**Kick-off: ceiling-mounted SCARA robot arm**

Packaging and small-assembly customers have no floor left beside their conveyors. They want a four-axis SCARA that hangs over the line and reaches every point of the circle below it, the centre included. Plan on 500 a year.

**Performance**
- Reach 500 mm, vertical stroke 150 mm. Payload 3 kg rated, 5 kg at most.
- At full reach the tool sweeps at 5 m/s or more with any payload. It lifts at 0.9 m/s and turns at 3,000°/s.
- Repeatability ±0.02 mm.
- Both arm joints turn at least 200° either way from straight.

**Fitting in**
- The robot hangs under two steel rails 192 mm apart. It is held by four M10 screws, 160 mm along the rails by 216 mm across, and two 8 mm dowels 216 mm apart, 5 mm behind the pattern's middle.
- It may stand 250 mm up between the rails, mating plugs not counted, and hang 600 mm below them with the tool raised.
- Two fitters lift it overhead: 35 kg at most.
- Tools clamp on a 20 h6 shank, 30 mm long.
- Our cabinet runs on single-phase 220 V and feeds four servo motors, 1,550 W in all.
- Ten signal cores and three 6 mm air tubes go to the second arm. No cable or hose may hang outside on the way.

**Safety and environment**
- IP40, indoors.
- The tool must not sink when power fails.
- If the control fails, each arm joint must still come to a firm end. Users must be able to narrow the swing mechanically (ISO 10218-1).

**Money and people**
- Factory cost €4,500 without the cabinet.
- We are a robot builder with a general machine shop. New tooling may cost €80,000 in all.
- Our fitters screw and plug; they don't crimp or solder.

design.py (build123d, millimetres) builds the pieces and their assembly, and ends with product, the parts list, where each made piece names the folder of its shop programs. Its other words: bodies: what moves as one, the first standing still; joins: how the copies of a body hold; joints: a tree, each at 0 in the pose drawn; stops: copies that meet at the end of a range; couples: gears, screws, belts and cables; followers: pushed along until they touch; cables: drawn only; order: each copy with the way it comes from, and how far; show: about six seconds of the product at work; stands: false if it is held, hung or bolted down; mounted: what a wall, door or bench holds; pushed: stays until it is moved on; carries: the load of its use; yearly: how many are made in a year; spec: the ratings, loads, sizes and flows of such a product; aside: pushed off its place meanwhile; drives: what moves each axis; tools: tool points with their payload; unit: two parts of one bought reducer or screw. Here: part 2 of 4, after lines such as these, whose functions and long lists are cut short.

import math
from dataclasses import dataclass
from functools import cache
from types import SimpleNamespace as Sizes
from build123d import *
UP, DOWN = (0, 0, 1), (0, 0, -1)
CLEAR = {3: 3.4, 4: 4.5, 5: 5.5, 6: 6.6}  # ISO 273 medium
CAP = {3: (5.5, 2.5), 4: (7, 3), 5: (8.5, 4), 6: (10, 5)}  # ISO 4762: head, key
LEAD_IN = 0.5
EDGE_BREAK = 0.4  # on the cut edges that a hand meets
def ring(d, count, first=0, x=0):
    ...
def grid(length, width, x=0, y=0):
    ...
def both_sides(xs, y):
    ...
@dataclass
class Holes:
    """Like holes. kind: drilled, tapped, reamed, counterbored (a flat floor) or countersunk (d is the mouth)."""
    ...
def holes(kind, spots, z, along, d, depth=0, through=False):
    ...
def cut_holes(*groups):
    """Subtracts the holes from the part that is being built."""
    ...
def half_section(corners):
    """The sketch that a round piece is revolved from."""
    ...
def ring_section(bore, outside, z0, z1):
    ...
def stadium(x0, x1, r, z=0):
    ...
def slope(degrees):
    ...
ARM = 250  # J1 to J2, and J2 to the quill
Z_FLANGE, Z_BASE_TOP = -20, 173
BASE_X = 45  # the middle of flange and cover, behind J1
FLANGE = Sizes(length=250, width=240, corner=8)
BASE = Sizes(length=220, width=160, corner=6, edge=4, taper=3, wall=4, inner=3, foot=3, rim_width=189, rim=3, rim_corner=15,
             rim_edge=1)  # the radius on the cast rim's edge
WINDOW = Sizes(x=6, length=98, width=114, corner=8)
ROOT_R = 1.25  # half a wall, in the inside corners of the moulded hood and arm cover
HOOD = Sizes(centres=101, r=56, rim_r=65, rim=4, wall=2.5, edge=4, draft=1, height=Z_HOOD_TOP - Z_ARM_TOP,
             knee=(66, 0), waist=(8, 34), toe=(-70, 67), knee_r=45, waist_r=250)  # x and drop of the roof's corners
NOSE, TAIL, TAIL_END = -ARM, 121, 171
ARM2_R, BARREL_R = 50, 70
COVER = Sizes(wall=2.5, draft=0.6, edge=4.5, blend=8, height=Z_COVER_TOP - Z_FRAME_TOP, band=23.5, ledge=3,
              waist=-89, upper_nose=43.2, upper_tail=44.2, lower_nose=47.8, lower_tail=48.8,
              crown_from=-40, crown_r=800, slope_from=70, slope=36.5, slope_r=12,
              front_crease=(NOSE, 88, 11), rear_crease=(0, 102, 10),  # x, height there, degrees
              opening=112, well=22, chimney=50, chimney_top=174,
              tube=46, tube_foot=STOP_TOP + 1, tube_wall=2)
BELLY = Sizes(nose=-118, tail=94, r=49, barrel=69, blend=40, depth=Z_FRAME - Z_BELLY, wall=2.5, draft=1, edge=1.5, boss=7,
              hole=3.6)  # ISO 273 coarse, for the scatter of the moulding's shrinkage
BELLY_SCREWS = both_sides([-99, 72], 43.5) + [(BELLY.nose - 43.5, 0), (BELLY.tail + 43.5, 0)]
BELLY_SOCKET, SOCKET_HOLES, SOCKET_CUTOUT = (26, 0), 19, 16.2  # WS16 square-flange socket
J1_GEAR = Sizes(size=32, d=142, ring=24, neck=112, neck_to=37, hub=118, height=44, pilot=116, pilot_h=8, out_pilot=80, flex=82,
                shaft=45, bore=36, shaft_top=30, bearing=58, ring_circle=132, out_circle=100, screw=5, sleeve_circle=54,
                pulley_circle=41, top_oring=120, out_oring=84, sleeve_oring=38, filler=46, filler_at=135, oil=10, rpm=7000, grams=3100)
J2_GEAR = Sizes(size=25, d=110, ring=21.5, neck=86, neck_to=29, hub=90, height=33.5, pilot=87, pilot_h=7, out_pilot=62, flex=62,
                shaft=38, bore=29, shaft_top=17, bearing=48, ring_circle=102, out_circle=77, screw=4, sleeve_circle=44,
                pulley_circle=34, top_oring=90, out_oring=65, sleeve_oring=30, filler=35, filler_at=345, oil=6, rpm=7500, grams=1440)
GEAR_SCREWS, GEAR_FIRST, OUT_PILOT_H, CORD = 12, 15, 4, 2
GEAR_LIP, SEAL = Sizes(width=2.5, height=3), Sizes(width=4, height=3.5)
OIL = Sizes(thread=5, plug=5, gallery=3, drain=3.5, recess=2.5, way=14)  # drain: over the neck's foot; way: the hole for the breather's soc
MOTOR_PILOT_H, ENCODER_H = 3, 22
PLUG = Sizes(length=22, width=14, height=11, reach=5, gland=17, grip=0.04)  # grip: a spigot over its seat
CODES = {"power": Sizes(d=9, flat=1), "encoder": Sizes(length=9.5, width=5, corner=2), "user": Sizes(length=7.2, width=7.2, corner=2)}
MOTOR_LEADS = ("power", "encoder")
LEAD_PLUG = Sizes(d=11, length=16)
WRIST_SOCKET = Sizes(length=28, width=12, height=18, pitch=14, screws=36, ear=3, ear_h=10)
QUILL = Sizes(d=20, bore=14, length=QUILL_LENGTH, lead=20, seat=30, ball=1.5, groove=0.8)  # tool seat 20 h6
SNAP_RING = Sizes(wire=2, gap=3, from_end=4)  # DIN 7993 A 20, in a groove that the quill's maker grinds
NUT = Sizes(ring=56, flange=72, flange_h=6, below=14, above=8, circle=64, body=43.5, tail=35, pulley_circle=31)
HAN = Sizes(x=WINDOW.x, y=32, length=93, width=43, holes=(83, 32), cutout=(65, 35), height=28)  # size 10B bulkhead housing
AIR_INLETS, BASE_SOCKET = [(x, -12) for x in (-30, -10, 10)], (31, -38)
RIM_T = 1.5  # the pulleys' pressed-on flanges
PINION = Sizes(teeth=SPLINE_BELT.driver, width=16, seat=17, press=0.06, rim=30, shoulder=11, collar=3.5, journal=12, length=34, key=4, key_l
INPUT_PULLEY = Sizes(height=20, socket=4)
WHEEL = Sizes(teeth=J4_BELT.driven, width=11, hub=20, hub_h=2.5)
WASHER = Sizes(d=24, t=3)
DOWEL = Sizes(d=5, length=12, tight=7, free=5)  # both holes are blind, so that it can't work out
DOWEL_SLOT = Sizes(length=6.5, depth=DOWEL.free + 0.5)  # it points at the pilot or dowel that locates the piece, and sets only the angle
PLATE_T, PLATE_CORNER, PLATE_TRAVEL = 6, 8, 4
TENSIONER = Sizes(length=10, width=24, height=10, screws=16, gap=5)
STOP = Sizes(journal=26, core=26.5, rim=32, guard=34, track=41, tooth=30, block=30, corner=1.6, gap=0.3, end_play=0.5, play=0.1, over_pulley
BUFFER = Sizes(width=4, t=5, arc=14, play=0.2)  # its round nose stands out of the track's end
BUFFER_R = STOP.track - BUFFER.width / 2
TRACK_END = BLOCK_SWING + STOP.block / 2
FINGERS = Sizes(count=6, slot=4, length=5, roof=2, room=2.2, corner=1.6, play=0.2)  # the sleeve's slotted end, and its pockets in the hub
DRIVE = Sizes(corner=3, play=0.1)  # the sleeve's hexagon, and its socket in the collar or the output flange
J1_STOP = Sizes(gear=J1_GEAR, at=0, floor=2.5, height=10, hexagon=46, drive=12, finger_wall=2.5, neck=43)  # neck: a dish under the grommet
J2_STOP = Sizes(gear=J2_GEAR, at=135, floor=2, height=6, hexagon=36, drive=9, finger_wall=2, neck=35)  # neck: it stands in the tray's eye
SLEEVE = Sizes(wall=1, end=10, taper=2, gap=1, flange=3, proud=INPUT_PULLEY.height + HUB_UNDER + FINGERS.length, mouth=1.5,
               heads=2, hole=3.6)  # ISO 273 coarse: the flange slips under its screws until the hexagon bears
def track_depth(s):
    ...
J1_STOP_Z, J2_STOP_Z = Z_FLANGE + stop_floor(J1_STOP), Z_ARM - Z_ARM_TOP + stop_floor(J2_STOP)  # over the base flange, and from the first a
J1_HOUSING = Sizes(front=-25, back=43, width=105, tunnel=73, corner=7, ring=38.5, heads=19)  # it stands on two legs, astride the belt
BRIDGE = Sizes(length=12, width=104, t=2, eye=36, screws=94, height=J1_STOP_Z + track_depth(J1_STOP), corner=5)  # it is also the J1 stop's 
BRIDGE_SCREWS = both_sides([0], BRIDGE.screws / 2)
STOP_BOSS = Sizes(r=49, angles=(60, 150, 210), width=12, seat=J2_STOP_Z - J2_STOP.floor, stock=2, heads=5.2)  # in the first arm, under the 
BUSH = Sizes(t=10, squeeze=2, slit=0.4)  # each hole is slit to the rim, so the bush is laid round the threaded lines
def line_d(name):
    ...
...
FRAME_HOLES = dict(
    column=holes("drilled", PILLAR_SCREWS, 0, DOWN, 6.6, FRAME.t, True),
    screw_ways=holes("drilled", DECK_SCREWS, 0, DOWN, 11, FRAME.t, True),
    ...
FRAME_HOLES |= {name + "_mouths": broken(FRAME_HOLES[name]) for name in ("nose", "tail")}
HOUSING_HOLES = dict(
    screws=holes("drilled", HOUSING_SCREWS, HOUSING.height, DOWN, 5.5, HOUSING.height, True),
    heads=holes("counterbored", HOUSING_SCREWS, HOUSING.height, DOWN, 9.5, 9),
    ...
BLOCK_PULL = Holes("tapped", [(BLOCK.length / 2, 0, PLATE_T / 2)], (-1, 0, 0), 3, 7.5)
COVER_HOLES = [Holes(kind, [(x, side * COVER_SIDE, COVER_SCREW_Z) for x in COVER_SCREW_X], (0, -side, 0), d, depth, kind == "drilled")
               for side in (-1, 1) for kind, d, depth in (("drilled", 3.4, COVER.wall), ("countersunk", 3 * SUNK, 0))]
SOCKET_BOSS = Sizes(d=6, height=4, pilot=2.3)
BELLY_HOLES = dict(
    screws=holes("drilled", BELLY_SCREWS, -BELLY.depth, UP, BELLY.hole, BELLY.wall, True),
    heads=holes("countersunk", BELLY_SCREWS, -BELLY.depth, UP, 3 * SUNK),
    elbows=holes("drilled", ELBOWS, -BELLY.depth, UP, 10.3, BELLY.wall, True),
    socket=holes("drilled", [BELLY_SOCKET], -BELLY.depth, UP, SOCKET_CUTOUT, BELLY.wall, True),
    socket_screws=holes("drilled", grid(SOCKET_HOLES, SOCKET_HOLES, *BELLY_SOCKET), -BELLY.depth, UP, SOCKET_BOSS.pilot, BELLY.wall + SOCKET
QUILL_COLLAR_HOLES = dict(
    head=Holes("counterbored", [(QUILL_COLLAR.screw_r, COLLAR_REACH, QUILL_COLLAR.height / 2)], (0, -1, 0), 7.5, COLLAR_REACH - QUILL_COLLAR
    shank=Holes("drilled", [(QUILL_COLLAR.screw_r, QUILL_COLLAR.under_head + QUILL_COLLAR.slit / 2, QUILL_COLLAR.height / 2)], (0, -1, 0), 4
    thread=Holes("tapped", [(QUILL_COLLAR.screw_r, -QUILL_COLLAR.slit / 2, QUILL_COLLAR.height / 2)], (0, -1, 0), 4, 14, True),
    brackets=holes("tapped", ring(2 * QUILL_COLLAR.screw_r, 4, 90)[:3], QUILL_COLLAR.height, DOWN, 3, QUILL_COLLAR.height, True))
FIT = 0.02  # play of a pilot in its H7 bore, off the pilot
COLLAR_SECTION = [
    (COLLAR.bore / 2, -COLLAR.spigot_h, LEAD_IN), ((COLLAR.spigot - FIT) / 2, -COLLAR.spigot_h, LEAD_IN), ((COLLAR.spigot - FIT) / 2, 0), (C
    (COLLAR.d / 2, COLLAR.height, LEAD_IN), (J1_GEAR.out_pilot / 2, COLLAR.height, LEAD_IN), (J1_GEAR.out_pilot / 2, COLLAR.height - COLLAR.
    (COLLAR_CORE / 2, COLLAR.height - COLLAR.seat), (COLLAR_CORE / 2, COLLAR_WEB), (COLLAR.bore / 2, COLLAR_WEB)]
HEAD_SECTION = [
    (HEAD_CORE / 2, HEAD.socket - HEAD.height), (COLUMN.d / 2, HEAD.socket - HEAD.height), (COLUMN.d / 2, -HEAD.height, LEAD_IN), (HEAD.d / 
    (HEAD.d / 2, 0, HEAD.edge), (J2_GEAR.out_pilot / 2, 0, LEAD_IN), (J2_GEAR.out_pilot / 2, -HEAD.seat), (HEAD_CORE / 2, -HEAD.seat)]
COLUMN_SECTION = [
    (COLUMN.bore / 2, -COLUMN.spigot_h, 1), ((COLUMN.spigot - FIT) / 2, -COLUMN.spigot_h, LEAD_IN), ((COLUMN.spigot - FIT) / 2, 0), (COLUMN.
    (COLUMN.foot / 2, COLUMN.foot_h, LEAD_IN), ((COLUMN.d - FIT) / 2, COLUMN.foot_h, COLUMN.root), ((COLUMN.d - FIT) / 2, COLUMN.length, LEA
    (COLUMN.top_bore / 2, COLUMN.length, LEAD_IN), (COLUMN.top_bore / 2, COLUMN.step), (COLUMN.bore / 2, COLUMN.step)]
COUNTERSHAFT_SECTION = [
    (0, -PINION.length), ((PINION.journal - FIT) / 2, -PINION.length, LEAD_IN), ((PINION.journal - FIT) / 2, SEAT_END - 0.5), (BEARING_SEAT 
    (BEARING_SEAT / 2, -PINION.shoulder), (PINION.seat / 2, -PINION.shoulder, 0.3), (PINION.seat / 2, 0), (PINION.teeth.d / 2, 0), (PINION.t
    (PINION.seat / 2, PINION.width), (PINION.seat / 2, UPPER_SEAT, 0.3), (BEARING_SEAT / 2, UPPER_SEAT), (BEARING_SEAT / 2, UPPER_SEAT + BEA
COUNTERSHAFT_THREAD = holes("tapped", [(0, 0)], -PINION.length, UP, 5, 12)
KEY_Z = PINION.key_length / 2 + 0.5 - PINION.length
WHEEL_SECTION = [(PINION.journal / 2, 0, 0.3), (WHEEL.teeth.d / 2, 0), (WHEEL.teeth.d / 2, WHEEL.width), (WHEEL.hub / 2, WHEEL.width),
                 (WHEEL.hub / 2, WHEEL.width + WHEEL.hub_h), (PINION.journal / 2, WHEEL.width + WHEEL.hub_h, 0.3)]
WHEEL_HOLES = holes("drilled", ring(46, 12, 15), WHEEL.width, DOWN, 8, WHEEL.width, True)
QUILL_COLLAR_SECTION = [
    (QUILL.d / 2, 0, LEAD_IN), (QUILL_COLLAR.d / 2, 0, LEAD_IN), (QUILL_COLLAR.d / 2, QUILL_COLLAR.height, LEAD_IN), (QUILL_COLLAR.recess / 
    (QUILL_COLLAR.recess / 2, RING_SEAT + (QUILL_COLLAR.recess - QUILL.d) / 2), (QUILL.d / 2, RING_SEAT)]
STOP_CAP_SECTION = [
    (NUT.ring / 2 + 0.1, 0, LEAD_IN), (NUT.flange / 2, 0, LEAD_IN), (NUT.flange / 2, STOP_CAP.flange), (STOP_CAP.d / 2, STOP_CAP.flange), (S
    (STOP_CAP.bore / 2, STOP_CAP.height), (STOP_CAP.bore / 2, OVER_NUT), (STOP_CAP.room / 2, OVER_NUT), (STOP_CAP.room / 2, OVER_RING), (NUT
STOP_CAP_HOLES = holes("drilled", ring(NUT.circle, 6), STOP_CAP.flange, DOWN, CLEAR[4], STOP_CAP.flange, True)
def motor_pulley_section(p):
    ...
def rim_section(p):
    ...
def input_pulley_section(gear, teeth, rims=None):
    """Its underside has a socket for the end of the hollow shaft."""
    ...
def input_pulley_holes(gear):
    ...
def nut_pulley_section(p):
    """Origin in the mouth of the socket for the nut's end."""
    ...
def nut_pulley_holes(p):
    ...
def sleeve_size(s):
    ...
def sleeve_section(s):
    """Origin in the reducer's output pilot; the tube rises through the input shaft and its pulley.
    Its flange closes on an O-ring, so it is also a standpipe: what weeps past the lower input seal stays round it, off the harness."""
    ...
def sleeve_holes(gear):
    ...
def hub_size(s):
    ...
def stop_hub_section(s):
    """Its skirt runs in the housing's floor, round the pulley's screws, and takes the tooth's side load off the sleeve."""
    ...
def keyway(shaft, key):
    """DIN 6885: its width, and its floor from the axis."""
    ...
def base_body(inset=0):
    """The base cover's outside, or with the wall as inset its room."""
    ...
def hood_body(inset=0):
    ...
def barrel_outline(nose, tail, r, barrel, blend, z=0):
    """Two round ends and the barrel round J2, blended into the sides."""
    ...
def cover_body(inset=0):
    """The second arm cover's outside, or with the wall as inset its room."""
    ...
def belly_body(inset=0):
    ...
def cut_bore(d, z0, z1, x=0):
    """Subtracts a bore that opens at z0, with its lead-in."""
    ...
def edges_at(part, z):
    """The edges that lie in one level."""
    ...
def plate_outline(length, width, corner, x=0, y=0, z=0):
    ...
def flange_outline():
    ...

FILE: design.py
def make_base_flange():
    with BuildPart() as flange:
        extrude(flange_outline(), -Z_FLANGE, DOWN)
        chamfer(flange.edges().filter_by(Plane.XY), EDGE_BREAK)
        cut_bore(J1_GEAR.pilot, Z_FLANGE, Z_FLANGE + J1_GEAR.pilot_h + 0.5)
        cut_bore(FLANGE_BORE, 0, Z_FLANGE)
        cut_holes(*FLANGE_HOLES.values())
        chamfer([e for e in edges_at(flange, Z_FLANGE).filter_by(GeomType.CIRCLE) if math.isclose(2 * e.radius, FLANGE_HOLES["mounting_seats"].d)], LEAD_IN)
    return flange.part


def window_outline(z=0):
    return plate_outline(WINDOW.length, WINDOW.width, WINDOW.corner, WINDOW.x, z=z)


def base_rim_outline():
    return plate_outline(FLANGE.length, BASE.rim_width, BASE.rim_corner, BASE_X)


@cache
def base_outside(stock=0):
    """With the rim, and stock under it."""
    with BuildPart() as body:
        add(base_body())
        extrude(base_rim_outline().moved(Pos(0, 0, -stock)), BASE.rim + stock, UP, taper=1.5 * bool(stock))
        fillet(body.faces().filter_by(Plane.XY).sort_by(Axis.Z)[1].inner_wires()[0].edges(), BASE.foot)
        fillet(body.faces().filter_by(Plane.XY).sort_by(Axis.Z)[1].outer_wire().edges(), BASE.rim_edge)
    return body.part


@cache
def base_room():
    """The hollow, less the boss of the cover's earth stud."""
    with BuildPart() as room:
        add(base_body(BASE.wall))
        with BuildSketch(Plane.XY.offset(COVER_STUD.z - COVER_STUD.spot)):
            with Locations((COVER_STUD.x, COVER_STUD.y - COVER_STUD.d / 2)):
                SlotCenterToCenter(COVER_STUD.d, COVER_STUD.d, rotation=90)
        extrude(amount=COVER_STUD.height, mode=Mode.SUBTRACT)
    return room.part


def make_base_cover():
    with BuildPart() as cover:
        add(base_outside())
        chamfer(edges_at(cover, 0), EDGE_BREAK)
        add(base_room(), mode=Mode.SUBTRACT)
        extrude(window_outline(Z_BASE_TOP), 2 * BASE.wall, DOWN, mode=Mode.SUBTRACT)
        chamfer(cover.faces().sort_by(Axis.Z)[-1].inner_wires()[0].edges(), EDGE_BREAK)
        cut_holes(*BASE_COVER_HOLES.values())
    return cover.part


def panel_outline():
    with BuildSketch() as outline:
        add(plate_outline(PANEL.length, PANEL.width, PANEL.corner, WINDOW.x))
        add(plate_outline(*HAN.cutout, 2, HAN.x, HAN.y), mode=Mode.SUBTRACT)
        with Locations(BASE_SOCKET):
            Circle(SOCKET_CUTOUT / 2, mode=Mode.SUBTRACT)
    return outline.sketch


def make_connector_plate():
    with BuildPart() as panel:
        extrude(panel_outline(), PANEL.t, UP)
        cut_holes(*PANEL_HOLES.values())
    return panel.part


def stand_outline():
    """A horseshoe round the motor's pulley, open toward the reducer."""
    with BuildSketch() as outline:
        with Locations(((STAND.front + STAND.back) / 2, 0)):
            Rectangle(STAND.back - STAND.front, STAND.width)
        add(plate_outline(2 * STAND.room, STAND.room, 20, -STAND.room / 2), mode=Mode.SUBTRACT)
        fillet([v for v in outline.vertices() if v.X < STAND.front + 1 or v.X > STAND.back - 1], STAND.corner)
    return outline.sketch


def make_motor_stand():
    with BuildPart() as stand:
        extrude(stand_outline(), STAND.height, UP)
        chamfer(stand.edges().filter_by(Plane.XY), EDGE_BREAK)
        cut_holes(*STAND_HOLES.values())
    return stand.part


# ---------------------------------------------------------------- made pieces: what the drives share

def slots(pattern, screw):
    with BuildSketch() as outline:
        with Locations(*grid(*pattern)):
            SlotCenterToCenter(PLATE_TRAVEL, CLEAR[screw])
    return outline.sketch


def travel_slot(x, d, z=0):
    return stadium(x - PLATE_TRAVEL / 2, x + PLATE_TRAVEL / 2, d / 2, z)


def motor_plate_outline(face):
    with BuildSketch() as outline:
        RectangleRounded(*face.plate, PLATE_CORNER)
        add(slots(face.slots, face.screw), mode=Mode.SUBTRACT)
    return outline.sketch


def make_motor_plate(face):
    with BuildPart() as plate:
        extrude(motor_plate_outline(face), PLATE_T, UP)
        cut_bore(face.pilot, PLATE_T, 0)
        cut_holes(*plate_holes(face).values())
    return plate.part


def make_tension_block():
    with BuildPart() as block:
        with BuildSketch():
            Rectangle(TENSIONER.length, TENSIONER.width)
        extrude(amount=TENSIONER.height)
        cut_holes(*TENSIONER_HOLES.values())
    return block.part


def grooves(teeth):
    """The sketch of all that the hob takes from a pulley's rim."""
    with BuildSketch() as groove:
        for side, mode in ((-1, Mode.ADD), (1, Mode.INTERSECT)):
            with Locations((teeth.pitch_d / 2, side * teeth.groove / 2)):
                Circle(teeth.flank, mode=mode)
        Circle(teeth.root / 2, mode=Mode.SUBTRACT)
    with BuildSketch() as rim:
        Circle(teeth.d / 2)
        with PolarLocations(0, teeth.count):
            add(groove.sketch, mode=Mode.SUBTRACT)
        fillet([v for v in rim.vertices() if math.hypot(v.X, v.Y) > teeth.d / 2 - 0.01], teeth.lip)
    with BuildSketch() as cut:
        Circle(teeth.d / 2 + 1)
        add(rim.sketch, mode=Mode.SUBTRACT)
    return cut.sketch


def cut_keyway(shaft, key):
    width, floor = keyway(shaft, key)
    Box(floor, width, 100, align=(Align.MIN, Align.CENTER, Align.CENTER), mode=Mode.SUBTRACT)


def make_motor_pulley(p):
    with BuildPart() as pulley:
        revolve(half_section(motor_pulley_section(p)), Axis.Z)
        extrude(grooves(p.teeth), p.width + RIM_T, both=True, mode=Mode.SUBTRACT)
        cut_keyway(p.face.shaft, p.face.key)
    return pulley.part


def make_pulley_flange(p):
    with BuildPart() as rim:
        revolve(half_section(rim_section(p)), Axis.Z)
    return rim.part


def make_input_pulley(gear, teeth, rims=None):
    with BuildPart() as pulley:
        revolve(half_section(input_pulley_section(gear, teeth, rims)), Axis.Z)
        extrude(grooves(teeth), INPUT_PULLEY.height, UP, mode=Mode.SUBTRACT)
        cut_holes(input_pulley_holes(gear))
    return pulley.part


def make_nut_pulley(p):
    with BuildPart() as pulley:
        revolve(half_section(nut_pulley_section(p)), Axis.Z)
        extrude(grooves(p.teeth), p.width, UP, mode=Mode.SUBTRACT)
        cut_holes(*nut_pulley_holes(p).values())
    return pulley.part


def washer_outline(d, bore):
    with BuildSketch() as outline:
        Circle(d / 2)
        Circle(bore / 2, mode=Mode.SUBTRACT)
    return outline.sketch


def make_shaft_washer():
    with BuildPart() as washer:
        extrude(washer_outline(WASHER.d, CLEAR[5]), WASHER.t, UP)
    return washer.part


def drive_outline(s, play=0, z=0):
    """The sleeve's hexagon, or with play its socket. Three flats face the sleeve's screws."""
    with BuildSketch(Plane.XY.offset(z)) as outline:
        RegularPolygon((s.hexagon - DRIVE.play + play) / 2, 6, major_radius=False)
        fillet(outline.vertices(), DRIVE.corner + (0.2 if play else 0.5))
    return outline.sketch


def cut_drive_socket(part, s, z):
    """Subtracts the socket, which opens upward at z, with its lead-in."""
    extrude(drive_outline(s, DRIVE.play, z), s.drive + 1, DOWN, mode=Mode.SUBTRACT)
    chamfer(part.edges(Select.LAST).group_by(Axis.Z)[-1], EDGE_BREAK)


def finger_slots(s, play=0, z=0):
    """Straight across the sleeve's end; less their play, they are the hub's teeth."""
    with BuildSketch(Plane.XY.offset(z)) as outline:
        with PolarLocations(0, FINGERS.count // 2, s.at, 180):
            Rectangle(2 * (sleeve_size(s).r + FINGERS.slot), FINGERS.slot - play)
    return outline.sketch


def make_cable_sleeve(s):
    """Its thin tube is the stop's spring, and in a crash it twists before anything breaks."""
    v = sleeve_size(s)
    with BuildPart() as sleeve:
        revolve(half_section(sleeve_section(s)), Axis.Z)
        with BuildSketch(Plane.XY.offset(v.foot)):
            Circle(v.flange + 1)
            add(drive_outline(s), mode=Mode.SUBTRACT)
        extrude(amount=SLEEVE.heads + s.drive, mode=Mode.SUBTRACT)
        chamfer(sleeve.faces().sort_by(Axis.Z)[0].outer_wire().edges(), EDGE_BREAK)
        extrude(finger_slots(s, z=v.top), FINGERS.length + STOP.gap, DOWN, mode=Mode.SUBTRACT)
        cut_holes(*sleeve_holes(s.gear).values())
    return sleeve.part


def sector(r0, r1, middle, angle):
    """A part of a ring."""
    inner, outer = ([ring(2 * r, 1, middle + k * angle / 2)[0] for k in (-1, 0, 1)] for r in (r0, r1))
    with BuildSketch() as outline:
        with BuildLine():
            ThreePointArc(*inner)
            ThreePointArc(*outer)
            Line(inner[0], outer[0])
            Line(inner[2], outer[2])
        make_face()
    return outline.sketch


def stop_hub_outline(s):
    """At mid-travel the tooth stands opposite the track."""
    with BuildSketch() as outline:
        Circle(STOP.core)
        add(sector(STOP.journal, STOP.rim, s.at + 180, STOP.tooth))
        fillet(outline.edges().filter_by(GeomType.LINE).vertices().sort_by_distance((0, 0))[:2], STOP.corner)
    return outline.sketch


def finger_pockets(s, z=0):
    with BuildSketch(Plane.XY.offset(z)) as outline:
        Circle(sleeve_size(s).r + FINGERS.room)
        add(finger_slots(s, FINGERS.play), mode=Mode.SUBTRACT)
        fillet(outline.edges().filter_by(GeomType.CIRCLE).vertices(), FINGERS.corner)
        Circle(sleeve_size(s).bore)
    return outline.sketch


def make_stop_hub(s):
    with BuildPart() as hub:
        revolve(half_section(stop_hub_section(s)), Axis.Z)
        extrude(stop_hub_outline(s), 2 * s.height, both=True, mode=Mode.INTERSECT)
        extrude(finger_pockets(s, hub_size(s).under), FINGERS.length, UP, mode=Mode.SUBTRACT)
    return hub.part


def stop_block_outline(s):
    with BuildSketch() as outline:
        add(sector(STOP.core + STOP.gap, STOP.track - STOP.gap, s.at, STOP.block))
        fillet(outline.vertices(), STOP.corner)
    return outline.sketch


def make_stop_block(s):
    with BuildPart() as block:
        extrude(stop_block_outline(s), s.height, UP)
    return block.part


def buffer_outline(play=0):
    with BuildSketch() as outline:
        SlotArc(CenterArc((0, 0), BUFFER_R, -BUFFER.arc / 2, BUFFER.arc, mode=Mode.PRIVATE), BUFFER.width - play)
    return outline.sketch


def buffer_turns(s):
    return [Rot(0, 0, s.at + way * (TRACK_END + BUFFER.arc / 2)) for way in (1, -1)]


def make_stop_buffer():
    with BuildPart() as buffer:
        extrude(buffer_outline(BUFFER.play), BUFFER.t, UP)
    return buffer.part


def track_outline(s):
    """The tooth's round room, the block's track, and a slot for a buffer at each end."""
    with BuildSketch() as outline:
        Circle(STOP.rim + STOP.gap)
        add(sector(STOP.rim, STOP.track, s.at, 2 * TRACK_END))
        add([turn * buffer_outline() for turn in buffer_turns(s)])
    return outline.sketch


def cut_stop_room(s):
    """Subtracts the track, and the bore for the hub's skirt with its lead-in."""
    extrude(track_outline(s), track_depth(s), UP, mode=Mode.SUBTRACT)
    revolve(half_section([(0, -s.floor), (STOP.journal, -s.floor), (STOP.journal, -STOP.lead_in), (STOP.journal + STOP.lead_in, 0), (0, 0)]), Axis.Z, mode=Mode.SUBTRACT)


def j1_housing_outline(z=0):
    h = J1_HOUSING
    with BuildSketch(Plane.XY.offset(z)) as outline:
        add(plate_outline(h.back - h.front, h.width, h.corner, (h.front + h.back) / 2))
        Circle(h.ring)
        fillet([v for v in outline.vertices() if math.isclose(v.X, h.front) and abs(v.Y) < h.ring], h.corner)
    return outline.sketch


def j1_tunnel(z=0):
    with BuildSketch(Plane.XY.offset(z)) as outline:
        Rectangle(J1_HOUSING.width, J1_HOUSING.tunnel)
    return outline.sketch


def make_j1_stop_housing():
    with BuildPart() as housing:
        extrude(j1_housing_outline(-J1_STOP_Z), BRIDGE.height, UP)
        chamfer(edges_at(housing, track_depth(J1_STOP)), EDGE_BREAK)
        extrude(j1_tunnel(-J1_STOP.floor), J1_STOP_Z, DOWN, mode=Mode.SUBTRACT)
        cut_stop_room(J1_STOP)
        cut_holes(*J1_STOP_HOLES.values())
    return housing.part


def bridge_outline():
    with BuildSketch() as outline:
        RectangleRounded(BRIDGE.length, BRIDGE.width, BRIDGE.corner)
        Circle(J1_HOUSING.ring)
        fillet([v for v in outline.vertices() if 0 < abs(v.Y) < J1_HOUSING.ring], BRIDGE.corner)
        Circle(BRIDGE.eye / 2, mode=Mode.SUBTRACT)
        with Locations(*BRIDGE_SCREWS):
            Circle(CLEAR[4] / 2, mode=Mode.SUBTRACT)
    return outline.sketch


def make_harness_bridge():
    with BuildPart() as bridge:
        extrude(bridge_outline(), BRIDGE.t, UP)
    return bridge.part


def slit_disc(d, bores):
    """A soft disc with holes (spot, diameter), each slit straight out to the rim."""
    with BuildSketch() as outline:
        Circle(d / 2)
        for (x, y), bore in bores:
            with Locations(Location((x, y, 0), math.degrees(math.atan2(y, x)))):
                Circle(bore / 2, mode=Mode.SUBTRACT)
                Rectangle(d, BUSH.slit, align=(Align.MIN, Align.CENTER), mode=Mode.SUBTRACT)
    return outline.sketch


def bush_outline(b):
    return slit_disc(b.d, [(spot, line_d(name)) for name, spot in b.spots.items()])


def make_bush(b):
    with BuildPart() as rubber:
        extrude(bush_outline(b), BUSH.t, UP)
    return rubber.part

# ---------------------------------------------------------------- made pieces: first arm

def make_collar():
    with BuildPart() as collar:
        revolve(half_section(COLLAR_SECTION), Axis.Z)
        cut_drive_socket(collar, J1_STOP, COLLAR.height - COLLAR.seat)
        cut_holes(*COLLAR_HOLES.values())
    return collar.part


def lid_outline(front, r, corner, z=0):
    """Square toward the elbow, round about J1."""
    with BuildSketch(Plane.XY.offset(z)) as outline:
        with BuildLine():
            Polyline((0, r), (front, r), (front, -r), (0, -r))
            ThreePointArc((0, -r), (r, 0), (0, r))
        make_face()
        fillet(outline.vertices().group_by(Axis.X)[0], corner)
    return outline.sketch


def side_view(corners):
    with BuildSketch(Plane.XZ) as view:
        Polygon(*corners, align=None)
    return view.sketch


def well_outline(z=0):
    corner = WELL.end_x + math.sqrt(WELL.end_r ** 2 - WELL.half ** 2)
    with BuildSketch(Plane.XY.offset(z)) as outline:
        with BuildLine():
            sides = Polyline((corner, WELL.half), (WELL.front, WELL.half), (WELL.front, -WELL.half), (corner, -WELL.half))
            ThreePointArc(sides @ 1, (WELL.end_x + WELL.end_r, 0), sides @ 0)
        make_face()
        fillet(outline.vertices(), WELL.corner)
    return outline.sketch


def bay_outline(z=0):
    return plate_outline(BAY.length, BAY.width, BAY.corner, BAY.x, z=z)


def cored(outline, floor, top):
    """A part of the arm's hollow, with its upper and lower edges rounded."""
    with BuildPart() as room:
        extrude(outline.moved(Pos(0, 0, floor)), top - floor, UP)
        fillet(room.edges().filter_by(Plane.XY), ARM1.fillet)
    return room.part


def passage(x0, x1, y0, y1, floor, top):
    return cored(plate_outline(x1 - x0, y1 - y0, ARM1.fillet + 1, (x0 + x1) / 2, (y0 + y1) / 2), floor, top)


def opening_bevel():
    """It takes the lower edge off the opening that the J2 coil lies in."""
    r, rise = ARM1.top_hole / 2 + ARM1.bevel, ARM1.deck / 2
    with BuildPart() as bevel:
        revolve(half_section([(0, -ARM1.deck - rise), (r, -ARM1.deck - rise), (r, -ARM1.deck), (r - rise, -rise), (0, -rise)]), Axis.Z)
    return bevel.part.moved(Pos(-ARM, 0, 0))


@cache
def arm_room():
    """All that the core leaves hollow: a room round each axis, the ducts between them, and the way of the J2 belt."""
    half, floor, behind_bay = ARM1.room_r, ARM1.lid_floor, BAY.x + BAY.length / 2 + BAY.wall
    front, back = WELL.front - 4 * WELL.wall, behind_bay + 4 * BAY.wall
    with BuildSketch() as round_well:
        add(stadium(-ARM, 0, half))
        split(bisect_by=Plane.YZ.offset(behind_bay), keep=Keep.BOTTOM)
        add(plate_outline(2 * (WELL.wall - WELL.front), 2 * (WELL.half + WELL.wall), WELL.corner + WELL.wall), mode=Mode.SUBTRACT)
        fillet(round_well.vertices().group_by(Axis.X)[-1], ARM1.fillet + 1)
    with BuildSketch() as round_bosses:
        add(round_well.sketch)
        with Locations(*[Pos(-ARM, 0) * Rot(0, 0, angle) for angle in STOP_BOSS.angles]):
            add(stadium(STOP_BOSS.r, 2 * STOP_BOSS.r, STOP_BOSS.width / 2), mode=Mode.SUBTRACT)
        fillet([v for v in round_bosses.vertices(Select.LAST) if math.hypot(v.X + ARM, v.Y) > half - 1], ARM1.fillet + 1)
    with BuildPart() as room:
        add([cored(round_bosses.sketch, FLOOR_TOP, -ARM1.deck - ARM1.fillet), cored(round_well.sketch, STOP_BOSS.seat + STOP_BOSS.stock, -ARM1.deck)])
        add(cored(lid_outline(behind_bay, half, WELL.corner), floor, -ARM1.deck))
        for y0, y1 in ((-half, -DUCT.inner), (DUCT.inner, half)):
            add(passage(LID.front, back, y0, y1, floor, WELL.under))
            add(passage(front, back, y0, y1, FLOOR_TOP, WELL.under))
            add(passage(WELL.shelf_end, back, y0, y1, floor, -ARM1.deck))
        add(passage(WELL.shelf_end, back, -half, half, WELL.under, -ARM1.deck))
        add([passage(x, BAY.x - BAY.length / 2 - BAY.wall, -WELL.belt_way, WELL.belt_way, z, WELL.belt_top) for x, z in ((front, FLOOR_TOP), (WELL.front, floor))])
        extrude(travel_slot(J2_MOTOR_X, WELL.slot, -ARM1.deck), ARM1.height / 2, DOWN)
        add(opening_bevel())
        with BuildSketch(Plane.XY.offset(ARM1.boss_top)):
            with Locations(*LID_SCREWS):
                Circle(ARM1.boss)
        extrude(amount=floor - ARM1.boss_top, mode=Mode.SUBTRACT)
    return room.part


def make_first_arm():
    with BuildPart() as arm:
        extrude(stadium(-ARM, 0, ARM1.r, -ARM1.height), ARM1.height, UP, taper=ARM1.draft)
        extrude(lid_outline(LID.front, LID.r, LID.corner, -ARM1.height), LID.t, UP, mode=Mode.SUBTRACT)
        chamfer(edges_at(arm, 0) + edges_at(arm, -ARM1.height), EDGE_BREAK)
        add(arm_room(), mode=Mode.SUBTRACT)
        extrude(well_outline(), -WELL.shelf, DOWN, mode=Mode.SUBTRACT)
        extrude(bay_outline(BAY.top), ARM1.height, DOWN, mode=Mode.SUBTRACT)
        cut_bore(COLLAR.spigot, 0, -ARM1.deck)
        cut_bore(J2_GEAR.pilot, -ARM1.height, J2_GEAR.pilot_h + 0.5 - ARM1.height, -ARM)
        cut_bore(ARM1.shaft_hole, -ARM1.height, FLOOR_TOP + 1, -ARM)
        cut_bore(ARM1.top_hole, 0, STOP_BOSS.seat, -ARM)
        for d, x in ((ARM1.pulley_hole, PULLEY_HOLE_X), (ARM1.hand_hole, 0)):
            cut_bore(d, LID.t - ARM1.height, FLOOR_TOP, x)
        cut_holes(*ARM1_HOLES.values())
    return arm.part


def arm_lid_outline():
    return lid_outline(LID.front + LID.gap, LID.r - LID.gap, LID.corner)


def make_arm_lid():
    with BuildPart() as lid:
        extrude(arm_lid_outline(), LID.t, UP)
        cut_holes(*LID_HOLES.values())
    return lid.part


def j2_housing_outline(z=0):
    """The harness leaves by its notch, which also bares one span of the belt. A guard keeps the harness off the hub's tooth."""
    with BuildSketch(Plane.XY.offset(z)) as outline:
        Circle(TRAY.d / 2)
        with Locations(TRAY.notch):
            Rectangle(TRAY.d, TRAY.d, align=(Align.MIN, Align.MAX), mode=Mode.SUBTRACT)
        Circle(STOP.guard)
        fillet([v for v in outline.vertices() if v.Y < TRAY.notch[1] + 1], TRAY.corner)
    return outline.sketch


def make_j2_stop_housing():
    with BuildPart() as housing:
        extrude(j2_housing_outline(-J2_STOP.floor), TRAY_Z - STOP_BOSS.seat, UP)
        chamfer(housing.edges().filter_by(Plane.XY), EDGE_BREAK)
        cut_stop_room(J2_STOP)
        cut_holes(*J2_STOP_HOLES.values())
    return housing.part


def tray_outline():
    """The harness comes up through its middle. A hole lies over the breather."""
    with BuildSketch() as outline:
        add(j2_housing_outline())
        Circle(BRIDGE.eye / 2, mode=Mode.SUBTRACT)
        with Locations(*filler_spot(J2_GEAR)):
            Circle(OIL.way / 2, mode=Mode.SUBTRACT)
        with Locations(*TRAY_SCREWS):
            Circle(CLEAR[3] / 2, mode=Mode.SUBTRACT)
    return outline.sketch


def make_coil_tray():
    with BuildPart() as tray:
        extrude(tray_outline(), TRAY.t, UP)
    return tray.part


def board_screws():
    """On the board, which hangs across the arm with its parts downward."""
    return [(-y, BAY.x - x) for x, y in BOARD_SCREWS]


def make_battery_board():
    with BuildPart() as board:
        extrude(plate_outline(BOARD.length, BOARD.width, BOARD.corner), BOARD.t, UP)
        with Locations(*board_screws()):
            Hole(1.6)
        with Locations(*CELL_PEGS):
            Hole(1.3)
    return board.part


@cache
def hood_outside():
    with BuildPart() as hood:
        extrude(stadium(0, HOOD.centres, HOOD.rim_r), HOOD.rim, UP, taper=HOOD.draft)
        add(hood_body())
        fillet(hood.faces().filter_by(Plane.XY).sort_by(Axis.Z)[1].inner_wires()[0].edges(), ROOT_R)
        cut_holes(*HOOD_HOLES.values())
    return hood.part


def make_hood():
    with BuildPart() as hood:
        add(hood_outside())
        add(hood_body(HOOD.wall), mode=Mode.SUBTRACT)
    return hood.part


# ---------------------------------------------------------------- made pieces: second arm

def dowel_slot(spot, toward, z=0):
    with BuildSketch(Plane.XY.offset(z)) as outline:
        with Locations(spot):
            SlotOverall(DOWEL_SLOT.length, DOWEL.d + FIT, rotation=math.degrees(math.atan2(toward[1] - spot[1], toward[0] - spot[0])))
    return outline.sketch


def cut_dowel_slot(part, outline):
    """Subtracts the slot, which opens downward, with its lead-in."""
    extrude(outline, DOWEL_SLOT.depth, UP, mode=Mode.SUBTRACT)
    chamfer(part.edges(Select.LAST).group_by(Axis.Z)[0], EDGE_BREAK)


def head_slot():
    return dowel_slot(TOP_DOWEL[0], (0, 0), HEAD.socket - HEAD.height)


def make_output_flange():
    with BuildPart() as head:
        revolve(half_section(HEAD_SECTION), Axis.Z)
        cut_drive_socket(head, J2_STOP, -HEAD.seat)
        cut_dowel_slot(head, head_slot())
        cut_holes(*HEAD_HOLES.values())
    return head.part


def make_column():
    with BuildPart() as column:
        revolve(half_section(COLUMN_SECTION), Axis.Z)
        cut_holes(*COLUMN_HOLES.values())
    return column.part


def dust_ring_outline():
    return slit_disc(DUST_RING.d, [((0, 0), DUST_RING.bore)])


def make_dust_ring():
    with BuildPart() as dust_ring:
        extrude(dust_ring_outline(), DUST_RING.t, UP)
    return dust_ring.part


def frame_outline():
    """The cover's foot, with a flat for accessories at each end."""
    with BuildSketch() as outline:
        add(barrel_outline(NOSE, TAIL_END - FRAME.flat, ARM2_R, BARREL_R, FRAME.blend))
        with Locations(((NOSE - FRAME.flat + TAIL_END) / 2, 0)):
            Rectangle(TAIL_END - NOSE + FRAME.flat, 3 * BARREL_R, mode=Mode.INTERSECT)
    return outline.sketch


def frame_rim_outline():
    """The rib inside the cover's foot; it leaves room for the housing's pillars, and for a key at the tail."""
    with BuildSketch() as outline:
        add(stadium(NOSE, TAIL, FRAME.rim_outer))
        add(stadium(NOSE, TAIL, FRAME.rim_inner), mode=Mode.SUBTRACT)
        Rectangle(2 * FRAME.rim_gap, 2 * BARREL_R, mode=Mode.SUBTRACT)
        with Locations((TAIL_END, 0)):
            Rectangle(ARM2_R, FRAME.key_gap, mode=Mode.SUBTRACT)
    return outline.sketch


def make_frame():
    with BuildPart() as frame:
        extrude(frame_outline(), FRAME.t, DOWN)
        chamfer(frame.edges().filter_by(Plane.XY), EDGE_BREAK)
        extrude(frame_rim_outline(), FRAME.rim, UP)
        cut_bore(FRAME.hole, -FRAME.t, 0)
        cut_bore(NUT.ring, 0, -FRAME.t, NOSE)
        extrude(travel_slot(COUNTER_X, FRAME.block_hole), FRAME.t, DOWN, mode=Mode.SUBTRACT)
        extrude(travel_slot(J4_MOTOR_X, FRAME.pulley_hole), FRAME.t, DOWN, mode=Mode.SUBTRACT)
        cut_holes(*FRAME_HOLES.values())
    return frame.part


def housing_outline(z=0):
    with BuildSketch(Plane.XY.offset(z)) as outline:
        add(stadium(NOSE, 0, HOUSING.width / 2))
        RectangleRounded(HOUSING.pad, HOUSING.pad, HOUSING.pad_corner)
        fillet([v for v in outline.vertices() if -HOUSING.pad < v.X < 0 and abs(abs(v.Y) - HOUSING.width / 2) < 0.01], HOUSING.blend)
    return outline.sketch


def housing_legs(front=HOUSING.legs[0], z=0):
    """Two legs beside the spline belt, two posts behind the bearing block, and four pillars under the column. Higher up, the legs run on as ribs to the screw nut."""
    with BuildSketch(Plane.XY.offset(z)) as outline:
        with Locations(*both_sides([0], HOUSING.leg_y)):
            add(stadium(front, HOUSING.legs[1], HOUSING.leg / 2))
            add(stadium(*HOUSING.posts, HOUSING.leg / 2))
        with Locations(*grid(*HOUSING.pillars)):
            RectangleRounded(*HOUSING.pillar, HOUSING.corner)
    return outline.sketch


def housing_slot():
    return dowel_slot(HOUSING_DOWELS[1], HOUSING_DOWELS[0])


def j3_pulley_slot(z=0):
    return stadium(J3_MOTOR_X - J3_AHEAD, J3_MOTOR_X + PLATE_TRAVEL / 2, FRAME.pulley_hole / 2, z)


def make_nut_housing():
    """A bridge over the spline belt; it carries the screw nut and the J3 motor, and hangs from the column."""
    with BuildPart() as housing:
        extrude(housing_outline(DECK_UNDER), HOUSING.deck, UP)
        chamfer(edges_at(housing, HOUSING.height), EDGE_BREAK)
        extrude(housing_legs(HOUSING.rib_from, HOUSING.rib_under), DECK_UNDER - HOUSING.rib_under, UP)
        extrude(housing_legs(), HOUSING.rib_under, UP)
        cut_bore(NUT.ring, HOUSING.height, DECK_UNDER, NOSE)
        cut_bore(COLUMN.spigot, HOUSING.height, HOUSING.height - COLUMN.spigot_h - 0.5)
        cut_bore(HOUSING.hole, DECK_UNDER, HOUSING.height)
        extrude(j3_pulley_slot(DECK_UNDER), HOUSING.deck, UP, mode=Mode.SUBTRACT)
        cut_dowel_slot(housing, housing_slot())
        cut_holes(*HOUSING_HOLES.values())
    return housing.part


def block_outline():
    return plate_outline(BLOCK.length, BLOCK.width, BLOCK.corner)


def tower_outline():
    """Round about the upper bearing, square at the back."""
    with BuildSketch() as outline:
        Circle(BLOCK.body / 2)
        Rectangle(BLOCK.length / 2, BLOCK.body, align=(Align.MIN, Align.CENTER))
    return outline.sketch


def make_bearing_block():
    """A yoke with one bearing on each side of the pinion: the lower is located by lip and circlip, the upper floats."""
    with BuildPart() as block:
        extrude(block_outline(), BLOCK.flange, UP)
        extrude(tower_outline(), BLOCK_TOP, UP)
        with Locations((BLOCK.throat, 0, BLOCK.flange)):
            Box(BLOCK.length, BLOCK.width, BLOCK_JAW - BLOCK.flange, align=(Align.MAX, Align.CENTER, Align.MIN), mode=Mode.SUBTRACT)
        revolve(half_section([(0, -BLOCK.below), (BLOCK.body / 2, -BLOCK.below, LEAD_IN), (BLOCK.body / 2, 0), (0, 0)]), Axis.Z)
        extrude(slots(BLOCK.slots, 4), BLOCK.flange, UP, mode=Mode.SUBTRACT)
        cut_bore(BEARING.d, BLOCK_TOP, BEARINGS_Z[0])
        Hole(BLOCK.lip_bore / 2)
        revolve(ring_section(BEARING.bore, BEARING.groove, CIRCLIP_Z, CIRCLIP_Z + BEARING.groove_w), Axis.Z, mode=Mode.SUBTRACT)
        cut_holes(BLOCK_PULL)
    return block.part


def key_outline(x, z, length, width):
    """A round-ended key, upright, seen along x."""
    with BuildSketch(Plane.YZ.offset(x)) as outline:
        with Locations((0, z)):
            SlotOverall(length, width, rotation=90)
    return outline.sketch


KEY_FLOOR = PINION.journal / 2 - 2.5  # DIN 6885, key 4 x 4


def make_countershaft():
    with BuildPart() as shaft:
        revolve(half_section(COUNTERSHAFT_SECTION), Axis.Z)
        extrude(grooves(PINION.teeth), PINION.width, UP, mode=Mode.SUBTRACT)
        extrude(key_outline(KEY_FLOOR, KEY_Z, PINION.key_length, PINION.key), PINION.key, mode=Mode.SUBTRACT)
        cut_holes(COUNTERSHAFT_THREAD)
    return shaft.part


def make_countershaft_wheel():
    with BuildPart() as wheel:
        revolve(half_section(WHEEL_SECTION), Axis.Z)
        extrude(grooves(WHEEL.teeth), WHEEL.width, UP, mode=Mode.SUBTRACT)
        cut_keyway(PINION.journal, PINION.key)
        cut_holes(WHEEL_HOLES)
    return wheel.part


def make_quill_collar():
    with BuildPart() as collar:
        revolve(half_section(QUILL_COLLAR_SECTION), Axis.Z)
        Box(QUILL_COLLAR.d, QUILL_COLLAR.slit, 3 * QUILL_COLLAR.height, align=(Align.MIN, Align.CENTER, Align.CENTER), mode=Mode.SUBTRACT)
        cut_holes(*QUILL_COLLAR_HOLES.values())
    return collar.part


def make_stop_cap():
    """It stands still over the screw nut, and takes the quill's blow into the nut's ring."""
    with BuildPart() as stop:
        revolve(half_section(STOP_CAP_SECTION), Axis.Z)
        cut_holes(STOP_CAP_HOLES)
    return stop.part


def make_bumper():
    with BuildPart() as bumper:
        extrude(washer_outline(BUMPER.d, BUMPER.bore), BUMPER.t, UP)
    return bumper.part


def cone(d0, d1, z0, z1, x):
    return Solid.make_cone(d0 / 2, d1 / 2, z1 - z0, Plane((x, 0, z0)))


def quill_tube(wall):
    """It leads from the chimney down to the stop cap, and shuts the belts off from the quill's opening."""
    top = COVER.tube + 2 * wall
    return cone(top - 2 * (COVER.chimney_top - COVER.tube_foot) * slope(COVER.draft), top, COVER.tube_foot, COVER.chimney_top, NOSE)


def well(wall):
    """Round the column. It passes the J2 reducer, so the cover rises 70 and bares the belts' screws and both wrist sockets.

    To change a wrist motor, the arm is unplugged there, let down on its six column screws, and opened on the bench."""
    foot = COVER.opening + 2 * wall
    return cone(foot, foot + 2 * COVER.well * slope(1), COVER.height - COVER.well, COVER.height, 0)


@cache
def cover_outside():
    with BuildPart() as cover:
        add(cover_body())
        add(cone(COVER.chimney + 80 * slope(1), COVER.chimney, COVER.chimney_top - 40, COVER.chimney_top, NOSE))
        fillet(cover.edges(Select.NEW), ROOT_R)
        add([quill_tube(0), well(0)], mode=Mode.SUBTRACT)
    return cover.part


@cache
def cover_room():
    with BuildPart() as room:
        add(cover_body(COVER.wall))
        for tube in (quill_tube(COVER.tube_wall), well(COVER.wall)):
            add(tube, mode=Mode.SUBTRACT)
            fillet(room.edges(Select.NEW), ROOT_R)
    return room.part


def make_arm_cover():
    with BuildPart() as cover:
        add(cover_outside())
        add(cover_room(), mode=Mode.SUBTRACT)
        cut_holes(*COVER_HOLES)
    return cover.part


@cache
def belly_room():
    """The hollow, less the bosses: six cored ones in the wall for its own screws, four for the socket's."""
    floor = BELLY.wall - BELLY.depth
    with BuildPart() as room:
        add(belly_body(BELLY.wall))
        for x, y in BELLY_SCREWS:
            out = math.copysign(90, y) if y else 90 - math.copysign(90, x)
            with BuildSketch(Plane((x, y, floor)).rotated((0, 0, out))):
                with Locations((BELLY.boss / 2, 0)):
                    SlotCenterToCenter(BELLY.boss, BELLY.boss + 0.6)
            extrude(amount=-floor, dir=UP, taper=0.6, mode=Mode.SUBTRACT)
        with BuildSketch(Plane.XY.offset(floor)):
            with Locations(*grid(SOCKET_HOLES, SOCKET_HOLES, *BELLY_SOCKET)):
                Circle(SOCKET_BOSS.d / 2)
        extrude(amount=SOCKET_BOSS.height, dir=UP, taper=BELLY.draft, mode=Mode.SUBTRACT)
        with BuildSketch(Plane.XY.offset(floor)):
            with Locations(*BELLY_SCREWS):
                Circle(BELLY.hole / 2)
        extrude(amount=-floor, dir=UP, taper=-0.6)
    return room.part


def make_belly_cover():
    with BuildPart() as belly:
        add(belly_body())
        add(belly_room(), mode=Mode.SUBTRACT)
        cut_holes(*BELLY_HOLES.values())
    return belly.part


# ---------------------------------------------------------------- bought pieces: strain wave units, origin in the mounting face

def oring_groove(bore, z, way):
    """Four corners of a face groove, from its outer edge inward, that squeezes the cord by 22%."""
    inner, outer, floor = bore / 2 - 0.3, bore / 2 + CORD + 0.4, z + way * 0.78 * CORD
    return [(outer, z), (outer, floor), (inner, floor), (inner, z)]


def gear_levels(g):
    return Sizes(neck=g.neck / 2, flex=g.flex / 2, shaft=(g.shaft - FIT) / 2, bearing=g.bearing / 2, rollers=-(g.ring + 5) / 2, vee=4,
                 teeth=(12 - g.height, 24 - g.height), lower_seal=1.5 - g.height, lower_bearing=5.5 - g.height, upper_bearing=-4, upper_seal=2.5, bearing_h=6)


def gear_threads(g):
    return dict(ring=holes("tapped", gear_ring(g), 0, DOWN, g.screw, 14), output=holes("tapped", gear_output(g), -g.height, UP, g.screw, 10),
                sleeve=holes("tapped", ring(g.sleeve_circle, 3, 90), -g.height - OUT_PILOT_H, UP, 3, 5, True),
                pulley=holes("tapped", ring(g.pulley_circle, 6), g.shaft_top, DOWN, 3, 10.5),
                filler=holes("tapped", filler_spot(g), g.pilot_h, DOWN, OIL.thread, g.pilot_h + 2 - OIL.recess, True),
                drain=Holes("tapped", [(0, g.neck / 2, OIL.drain - g.neck_to)], (0, -1, 0), OIL.thread, OIL.plug + 2))


def drain_gallery(g):
    """From the plug inward, and up into the sump under the wave bearing."""
    v, level = gear_levels(g), OIL.drain - g.neck_to
    inner = v.bearing + OIL.gallery
    return [Holes("drilled", [(0, v.neck, level)], (0, -1, 0), OIL.gallery, v.neck - inner + 1),
            holes("drilled", [(0, inner + 1)], v.teeth[0], DOWN, OIL.gallery - 0.5, v.teeth[0] - level)]

def make_reducer_housing(g):
    """The crossed roller bearing's outer ring, with the input cover."""
    v, pilot = gear_levels(g), (g.pilot - FIT) / 2
    bore, seat, lip = v.neck + 0.05, v.neck + SEAL.width, g.d / 2 + GEAR_LIP.width
    with BuildPart() as housing:
        revolve(half_section([
            (v.bearing, v.upper_bearing), (v.bearing + 2, v.upper_bearing), (v.bearing + 2, OIL.recess - 2), (g.filler + 3, OIL.recess - 2), (g.filler + 3, -2),
            (v.neck + 3, -2), (v.neck + 3, -5), (bore, -5),
            (bore, v.rollers + v.vee), (bore + v.vee, v.rollers), (bore, v.rollers - v.vee), (bore, SEAL.height - g.ring), (seat, SEAL.height - g.ring), (seat, -g.ring),
            (g.d / 2, -g.ring, LEAD_IN), (g.d / 2, -GEAR_LIP.height), (lip, -GEAR_LIP.height), (lip, 0), *oring_groove(g.top_oring, 0, -1),
            (pilot, 0), (pilot, g.pilot_h, LEAD_IN), (v.bearing, g.pilot_h)]), Axis.Z)
        cut_holes(gear_threads(g)["ring"], gear_threads(g)["filler"])
    return housing.part


def make_crossed_rollers(g):
    v = gear_levels(g)
    r, half = v.neck + 0.05, v.vee
    with BuildPart() as rollers:
        revolve(half_section([(r - half, v.rollers), (r, v.rollers - half), (r + half, v.rollers), (r, v.rollers + half)]), Axis.Z)
    return rollers.part


def make_flexspline(g):
    v = gear_levels(g)
    with BuildPart() as hat:
        revolve(half_section([
            (v.flex - 1.2, v.teeth[0]), (v.flex, v.teeth[0]), (v.flex, v.teeth[1]), (v.flex - 0.6, v.teeth[1]), (v.flex - 0.6, -3.1), (v.neck - 4, -3.1),
            (v.neck - 4, -5), (v.neck + 3, -5), (v.neck + 3, -2), (v.neck - 4, -2), (v.neck - 4, -2.5), (v.flex - 1.2, -2.5)]), Axis.Z)
    return hat.part


def make_circular_spline(g):
    """With the bearing's inner ring and the output cover."""
    v, face, pilot = gear_levels(g), -g.height, (g.out_pilot - FIT) / 2
    with BuildPart() as output:
        revolve(half_section([
            (v.flex + 2, -5.5), (v.neck, -5.5), (v.neck, v.rollers + v.vee), (v.neck - v.vee, v.rollers), (v.neck, v.rollers - v.vee), (v.neck, -g.neck_to),
            (g.hub / 2, -g.neck_to, LEAD_IN), (g.hub / 2, face, LEAD_IN), *oring_groove(g.out_oring, face, 1), (pilot, face), (pilot, face - OUT_PILOT_H, LEAD_IN),
            *oring_groove(g.sleeve_oring, face - OUT_PILOT_H, 1), (g.bore / 2 - SLEEVE.gap + 0.05, face - OUT_PILOT_H, LEAD_IN), (g.bore / 2 - SLEEVE.gap + 0.05, face + 1), (v.bearing, face + 1), (v.bearing, v.teeth[0] - 0.5),
            (v.flex + 0.05, v.teeth[0] - 0.5), (v.flex + 0.05, v.teeth[1]), (v.flex + 2, v.teeth[1])]), Axis.Z)
        cut_holes(*(gear_threads(g)[name] for name in ("output", "sleeve", "drain")), *drain_gallery(g))
    return output.part


def make_wave_generator(g):
    v = gear_levels(g)
    low, high, cam = v.lower_bearing + v.bearing_h + 0.05, v.upper_bearing - 0.05, v.flex - 6.3
    with BuildPart() as shaft:
        revolve(half_section([
            (g.bore / 2, v.lower_seal), (v.shaft, v.lower_seal), (v.shaft, low), (v.shaft + 2, low), (v.shaft + 2, v.teeth[0] + 1), (cam, v.teeth[0] + 1),
            (cam, v.teeth[0] + 9), (v.shaft + 2, v.teeth[0] + 9), (v.shaft + 2, high), (v.shaft, high), (v.shaft, g.shaft_top, LEAD_IN), (g.bore / 2, g.shaft_top)]), Axis.Z)
        cut_holes(gear_threads(g)["pulley"])
    return shaft.part


def shielded_ring(bore, outside, z0, z1):
    """A ball bearing's section: two rings, with the shields sunk between them."""
    a, d = bore / 2, outside / 2
    b, c = a + (d - a) * 0.3, a + (d - a) * 0.7
    return half_section([(a, z0), (b, z0), (b, z0 + 0.5), (c, z0 + 0.5), (c, z0), (d, z0), (d, z1), (c, z1), (c, z1 - 0.5), (b, z1 - 0.5), (b, z1), (a, z1)])


def make_wave_bearing(g):
    v = gear_levels(g)
    with BuildPart() as bearing:
        revolve(shielded_ring(g.flex - 12.6, g.flex - 2.5, v.teeth[0] + 1, v.teeth[0] + 9), Axis.Z)
    return bearing.part


def make_input_bearing(g):
    with BuildPart() as bearing:
        revolve(shielded_ring(g.shaft + 0.04, g.bearing, 0, gear_levels(g).bearing_h), Axis.Z)
    return bearing.part


def make_lip_seal(shaft, bore):
    lip, outer, top = shaft / 2 - 0.6, bore / 2 + 0.15, SEAL.height
    with BuildPart() as seal:
        revolve(half_section([(lip, 1), (lip + 1.6, 0), (lip + 2.2, top - 1), (outer - 1.2, top - 1), (outer - 1.2, 0), (outer, 0), (outer, top), (lip + 1.4, top)]), Axis.Z)
    return seal.part


BREATHER = Sizes(across=8, hexagon=3, height=7, stud=4.5, vent=1.5)


def make_breather():
    """A hollow brass plug with two side vents; origin in its seat. Its filter is left out"""
    b = BREATHER
    with BuildPart() as breather:
        extrude(hexagon(b.across), b.hexagon, UP)
        revolve(half_section([*shank(OIL.thread, b.stud), (b.across / 2 - 0.5, 0), (b.across / 2 - 0.5, b.height, 1), (0, b.height)]), Axis.Z)
        revolve(ring_section(0, OIL.thread / 2, -b.stud, b.height - 1.5), Axis.Z, mode=Mode.SUBTRACT)
        cut_holes(Holes("drilled", [(b.across / 2, 0, b.hexagon + b.vent)], (-1, 0, 0), b.vent, b.across, True))
    return breather.part


def make_drain_plug():
    """Origin in its outer face."""
    with BuildPart() as plug:
        revolve(half_section([*shank(OIL.thread, OIL.plug), (0, 0)]), Axis.Z)
        extrude(hexagon(OIL.thread / 2), 2, DOWN, mode=Mode.SUBTRACT)
    return plug.part


def make_oring(bore):
    with BuildPart() as oring:
        Torus((bore + CORD) / 2, CORD / 2)
    return oring.part


# ---------------------------------------------------------------- bought pieces: servo motors, origin in the flange, shaft down

def motor_outline(face, z):
    """The body's section: the corners are cut away over the flange screws."""
    notch = face.circle / 2 / math.sqrt(2) - CAP[face.screw][0] / 2 - 1.2
    with BuildSketch(Plane.XY.offset(z)) as outline:
        Rectangle(face.frame, face.frame)
        with Locations(*grid(2 * notch + 20, 2 * notch + 20)):
            RectangleRounded(20, 20, 4.5, mode=Mode.SUBTRACT)
    return outline.sketch


def sockets(m):
    """Where the power plug and the encoder plug sit."""
    top = m.case + m.brake
    return [Plane((m.face.frame / 2 + 3, y, z), x_dir=m.leads, z_dir=(1, 0, 0)) for y, z in ((-11, top - 12), (11, top + ENCODER_H / 2))]


def keyed_spigot(plane, kind, grip=0):
    code = CODES[kind]
    with BuildSketch(plane) as outline:
        if kind == "power":
            Circle((code.d + grip) / 2)
            with Locations((code.d - code.flat, 0)):
                Rectangle(code.d, code.d, mode=Mode.SUBTRACT)
        else:
            Rectangle(code.length + grip, code.width + grip)
            chamfer(outline.vertices().sort_by(lambda v: v.X + v.Y)[-1], code.corner)
    return outline.sketch


def add_socket(m, kind, pad):
    plane = sockets(m)[MOTOR_LEADS.index(kind)]
    with Locations(plane):
        Box(PLUG.width, PLUG.width, pad, align=(Align.CENTER, Align.CENTER, Align.MAX))
    extrude(keyed_spigot(plane, kind), -PLUG.reach, mode=Mode.SUBTRACT)


def motor_inside(m):
    return Sizes(journal=m.face.shaft + 3, rotor=m.face.frame * 0.45, stator=m.face.frame - 11, z0=11, z1=m.case - 7)


def make_motor_case(m):
    f, v = m.face, motor_inside(m)
    with BuildPart() as case:
        extrude(plate_outline(f.frame, f.frame, 4), f.flange, UP)
        extrude(motor_outline(f, f.flange), m.case - f.flange, UP)
        revolve(half_section([(0, -MOTOR_PILOT_H), ((f.pilot - FIT) / 2, -MOTOR_PILOT_H, LEAD_IN), ((f.pilot - FIT) / 2, 0), (0, 0)]), Axis.Z)
        if not m.brake:
            add_socket(m, "power", 4)
        revolve(ring_section(0, v.stator, v.z0, v.z1), Axis.Z, mode=Mode.SUBTRACT)
        Hole(v.journal / 2 + 0.03)
        cut_holes(holes("drilled", ring(f.circle, 4, 45), 0, UP, CLEAR[f.screw], f.flange - 1, True))
    return case.part


def make_motor_stator(m):
    v = motor_inside(m)
    with BuildPart() as stator:
        revolve(half_section([(v.rotor / 2 + 0.5, v.z0 + 5), (v.rotor / 2 + 3, v.z0 + 5), (v.rotor / 2 + 3, v.z0, 1.5), (v.stator / 2 - 2, v.z0, 1.5), (v.stator / 2 - 2, v.z0 + 5), (v.stator / 2, v.z0 + 5),
                              (v.stator / 2, v.z1 - 5), (v.stator / 2 - 2, v.z1 - 5), (v.stator / 2 - 2, v.z1, 1.5), (v.rotor / 2 + 3, v.z1, 1.5), (v.rotor / 2 + 3, v.z1 - 5), (v.rotor / 2 + 0.5, v.z1 - 5)]), Axis.Z)
    return stator.part


def shaft_thread(m):
    return holes("tapped", [(0, 0)], -m.face.shaft_length, UP, 5, 12)


def make_motor_rotor(m):
    """Shaft with its key, magnets, and the encoder's code disc."""
    f, v, top = m.face, motor_inside(m), m.case + m.brake
    shaft, journal = (f.shaft - FIT) / 2, v.journal / 2
    with BuildPart() as rotor:
        revolve(half_section([
            (0, -f.shaft_length), (shaft, -f.shaft_length, LEAD_IN), (shaft, -MOTOR_PILOT_H), (journal, -MOTOR_PILOT_H), (journal, v.z0 + 0.05), (journal + 2, v.z0 + 0.05),
            (journal + 2, v.z0 + 5), (v.rotor / 2, v.z0 + 5), (v.rotor / 2, v.z1 - 5), (journal + 2, v.z1 - 5), (journal + 2, v.z1 - 0.05), (journal, v.z1 - 0.05), (journal, top - 0.5),
            (4.5, top - 0.5), (4.5, top + 8), (15, top + 8), (15, top + 9), (0, top + 9)]), Axis.Z)
        extrude(key_outline(0, 11 - f.shaft_length, 20, f.key - FIT), keyway(f.shaft, f.key)[1] - 0.3)
        cut_holes(shaft_thread(m))
    return rotor.part


def make_motor_encoder(m):
    """Its cap, and the board over the code disc."""
    r, z0 = m.face.frame / 2 - 3, m.case + m.brake
    z1 = z0 + ENCODER_H
    with BuildPart() as encoder:
        revolve(half_section([(r - 4, z0), (r, z0), (r, z1, 2), (0, z1), (0, z1 - 2), (r - 4, z1 - 2), (r - 4, z0 + 12), (3, z0 + 12), (3, z0 + 10.5), (r - 4, z0 + 10.5)]), Axis.Z)
        add_socket(m, "encoder", 12)
    return encoder.part


def make_brake(m):
    """Coil housing and pressure plate; springs clamp the disc between them while the coil is off."""
    with BuildPart() as brake:
        extrude(motor_outline(m.face, m.case), m.brake, UP)
        add_socket(m, "power", 4)
        revolve(ring_section(0, 47, m.case + 4, m.case + 8), Axis.Z, mode=Mode.SUBTRACT)
        Hole(motor_inside(m).journal / 2 + 0.5)
    return brake.part


def make_brake_disc(m):
    with BuildPart() as disc:
        revolve(ring_section(motor_inside(m).journal, 45, m.case + 4.1, m.case + 7.9), Axis.Z)
    return disc.part


def make_plug(kind):
    """An angled plug with a coded spigot; the cable leaves toward +x."""
    with BuildPart() as plug:
        extrude(plate_outline(PLUG.length - 4, PLUG.width, 2, 2), PLUG.height, UP)
        extrude(keyed_spigot(Plane.XY, kind, PLUG.grip), PLUG.reach, DOWN)
        with BuildSketch(Plane.YZ.offset(PLUG.gland)):
            with Locations((0, PLUG.height / 2)):
                Circle(4.2)
        extrude(amount=-8)
    return plug.part


def make_lead_plug(kind):
    """A straight plug with a coded spigot; the cable leaves toward +z."""
    with BuildPart() as plug:
        revolve(half_section([(0, 0), (LEAD_PLUG.d / 2, 0), (LEAD_PLUG.d / 2, LEAD_PLUG.length, 1.5), (0, LEAD_PLUG.length)]), Axis.Z)
        extrude(keyed_spigot(Plane.XY, kind, PLUG.grip), PLUG.reach, DOWN)
    return plug.part


WRIST_SEATS = [Plane((way * WRIST_SOCKET.pitch / 2, WRIST_SOCKET.width / 2, -WRIST_SOCKET.height / 2), x_dir=(way, 0, 0), z_dir=DOWN) for way in (1, -1)]


def make_wrist_socket():
    """It ends a wrist motor's two pigtails, and takes the harness's plugs from below. Origin in its back, between its screws."""
    s, on_back = WRIST_SOCKET, (Align.CENTER, Align.MIN, Align.CENTER)
    with BuildPart() as socket:
        Box(s.length, s.width, s.height, align=on_back)
        Box(s.screws + 8, s.ear, s.ear_h, align=on_back)
        for seat, kind in zip(WRIST_SEATS, MOTOR_LEADS):
            extrude(keyed_spigot(seat, kind), -PLUG.reach, mode=Mode.SUBTRACT)
        cut_holes(Holes("drilled", [(way * s.screws / 2, 0, 0) for way in (-1, 1)], (0, 1, 0), CLEAR[3], s.ear, True))
    return socket.part


def make_belt(b):
    """The driven pulley lies toward -x."""
    def loop(extra):
        small, large = b.driver.d / 2 + extra, b.driven.d / 2 + extra
        lean = math.asin((large - small) / b.distance)
        ends = [(x + r * math.sin(lean), r * math.cos(lean)) for x, r in ((0, small), (-b.distance, large))]
        with BuildSketch() as outline:
            with BuildLine():
                far = Line(*ends)
                near = Line(*[(x, -y) for x, y in ends])
                ThreePointArc(near @ 0, (small, 0), far @ 0)
                ThreePointArc(far @ 1, (-b.distance - large, 0), near @ 1)
            make_face()
        return outline.sketch

    with BuildPart() as band:
        extrude(loop(b.back), b.width, UP)
        extrude(loop(0), b.width, UP, mode=Mode.SUBTRACT)
    return band.part


# ---------------------------------------------------------------- bought pieces: the ball screw spline

SPLINE_GROOVES = ring(QUILL.d + 2 * (QUILL.ball - QUILL.groove), 4, 45)


def make_quill():
    """Origin at the tip. Four straight grooves run out at both ends, and the right-hand ball thread at the top."""
    r, first = QUILL.d / 2, QUILL.seat + 4
    track = r + QUILL.ball - QUILL.groove + 0.2
    turn = Solid.sweep(Face(Wire.make_circle(QUILL.ball, Plane((track, 0, 0), z_dir=(0, 2 * math.pi * track, QUILL.lead)))),
                       Wire([Edge.make_helix(QUILL.lead, QUILL.lead, track)]), is_frenet=True)
    with BuildPart() as quill:
        revolve(half_section([(QUILL.bore / 2, 0, LEAD_IN), (r, 0, LEAD_IN), (r, QUILL.length, LEAD_IN), (QUILL.bore / 2, QUILL.length, LEAD_IN)]), Axis.Z)
        with BuildSketch():
            with Locations(*SPLINE_GROOVES):
                Circle(QUILL.ball)
        extrude(amount=QUILL.length, mode=Mode.SUBTRACT)
        for k in range(math.ceil((QUILL.length - first) / QUILL.lead)):
            add(turn.moved(Location((0, 0, first + k * QUILL.lead), (0, 0, 45))), mode=Mode.SUBTRACT)
        with Locations((-r, 0, 15)):
            Box(2, QUILL.d, 10, mode=Mode.SUBTRACT)  # the flat for a tool's set screw
        with Locations((0, 0, QUILL.length - SNAP_RING.from_end)):
            Torus(r, SNAP_RING.wire / 2 + 0.02, mode=Mode.SUBTRACT)
    return quill.part
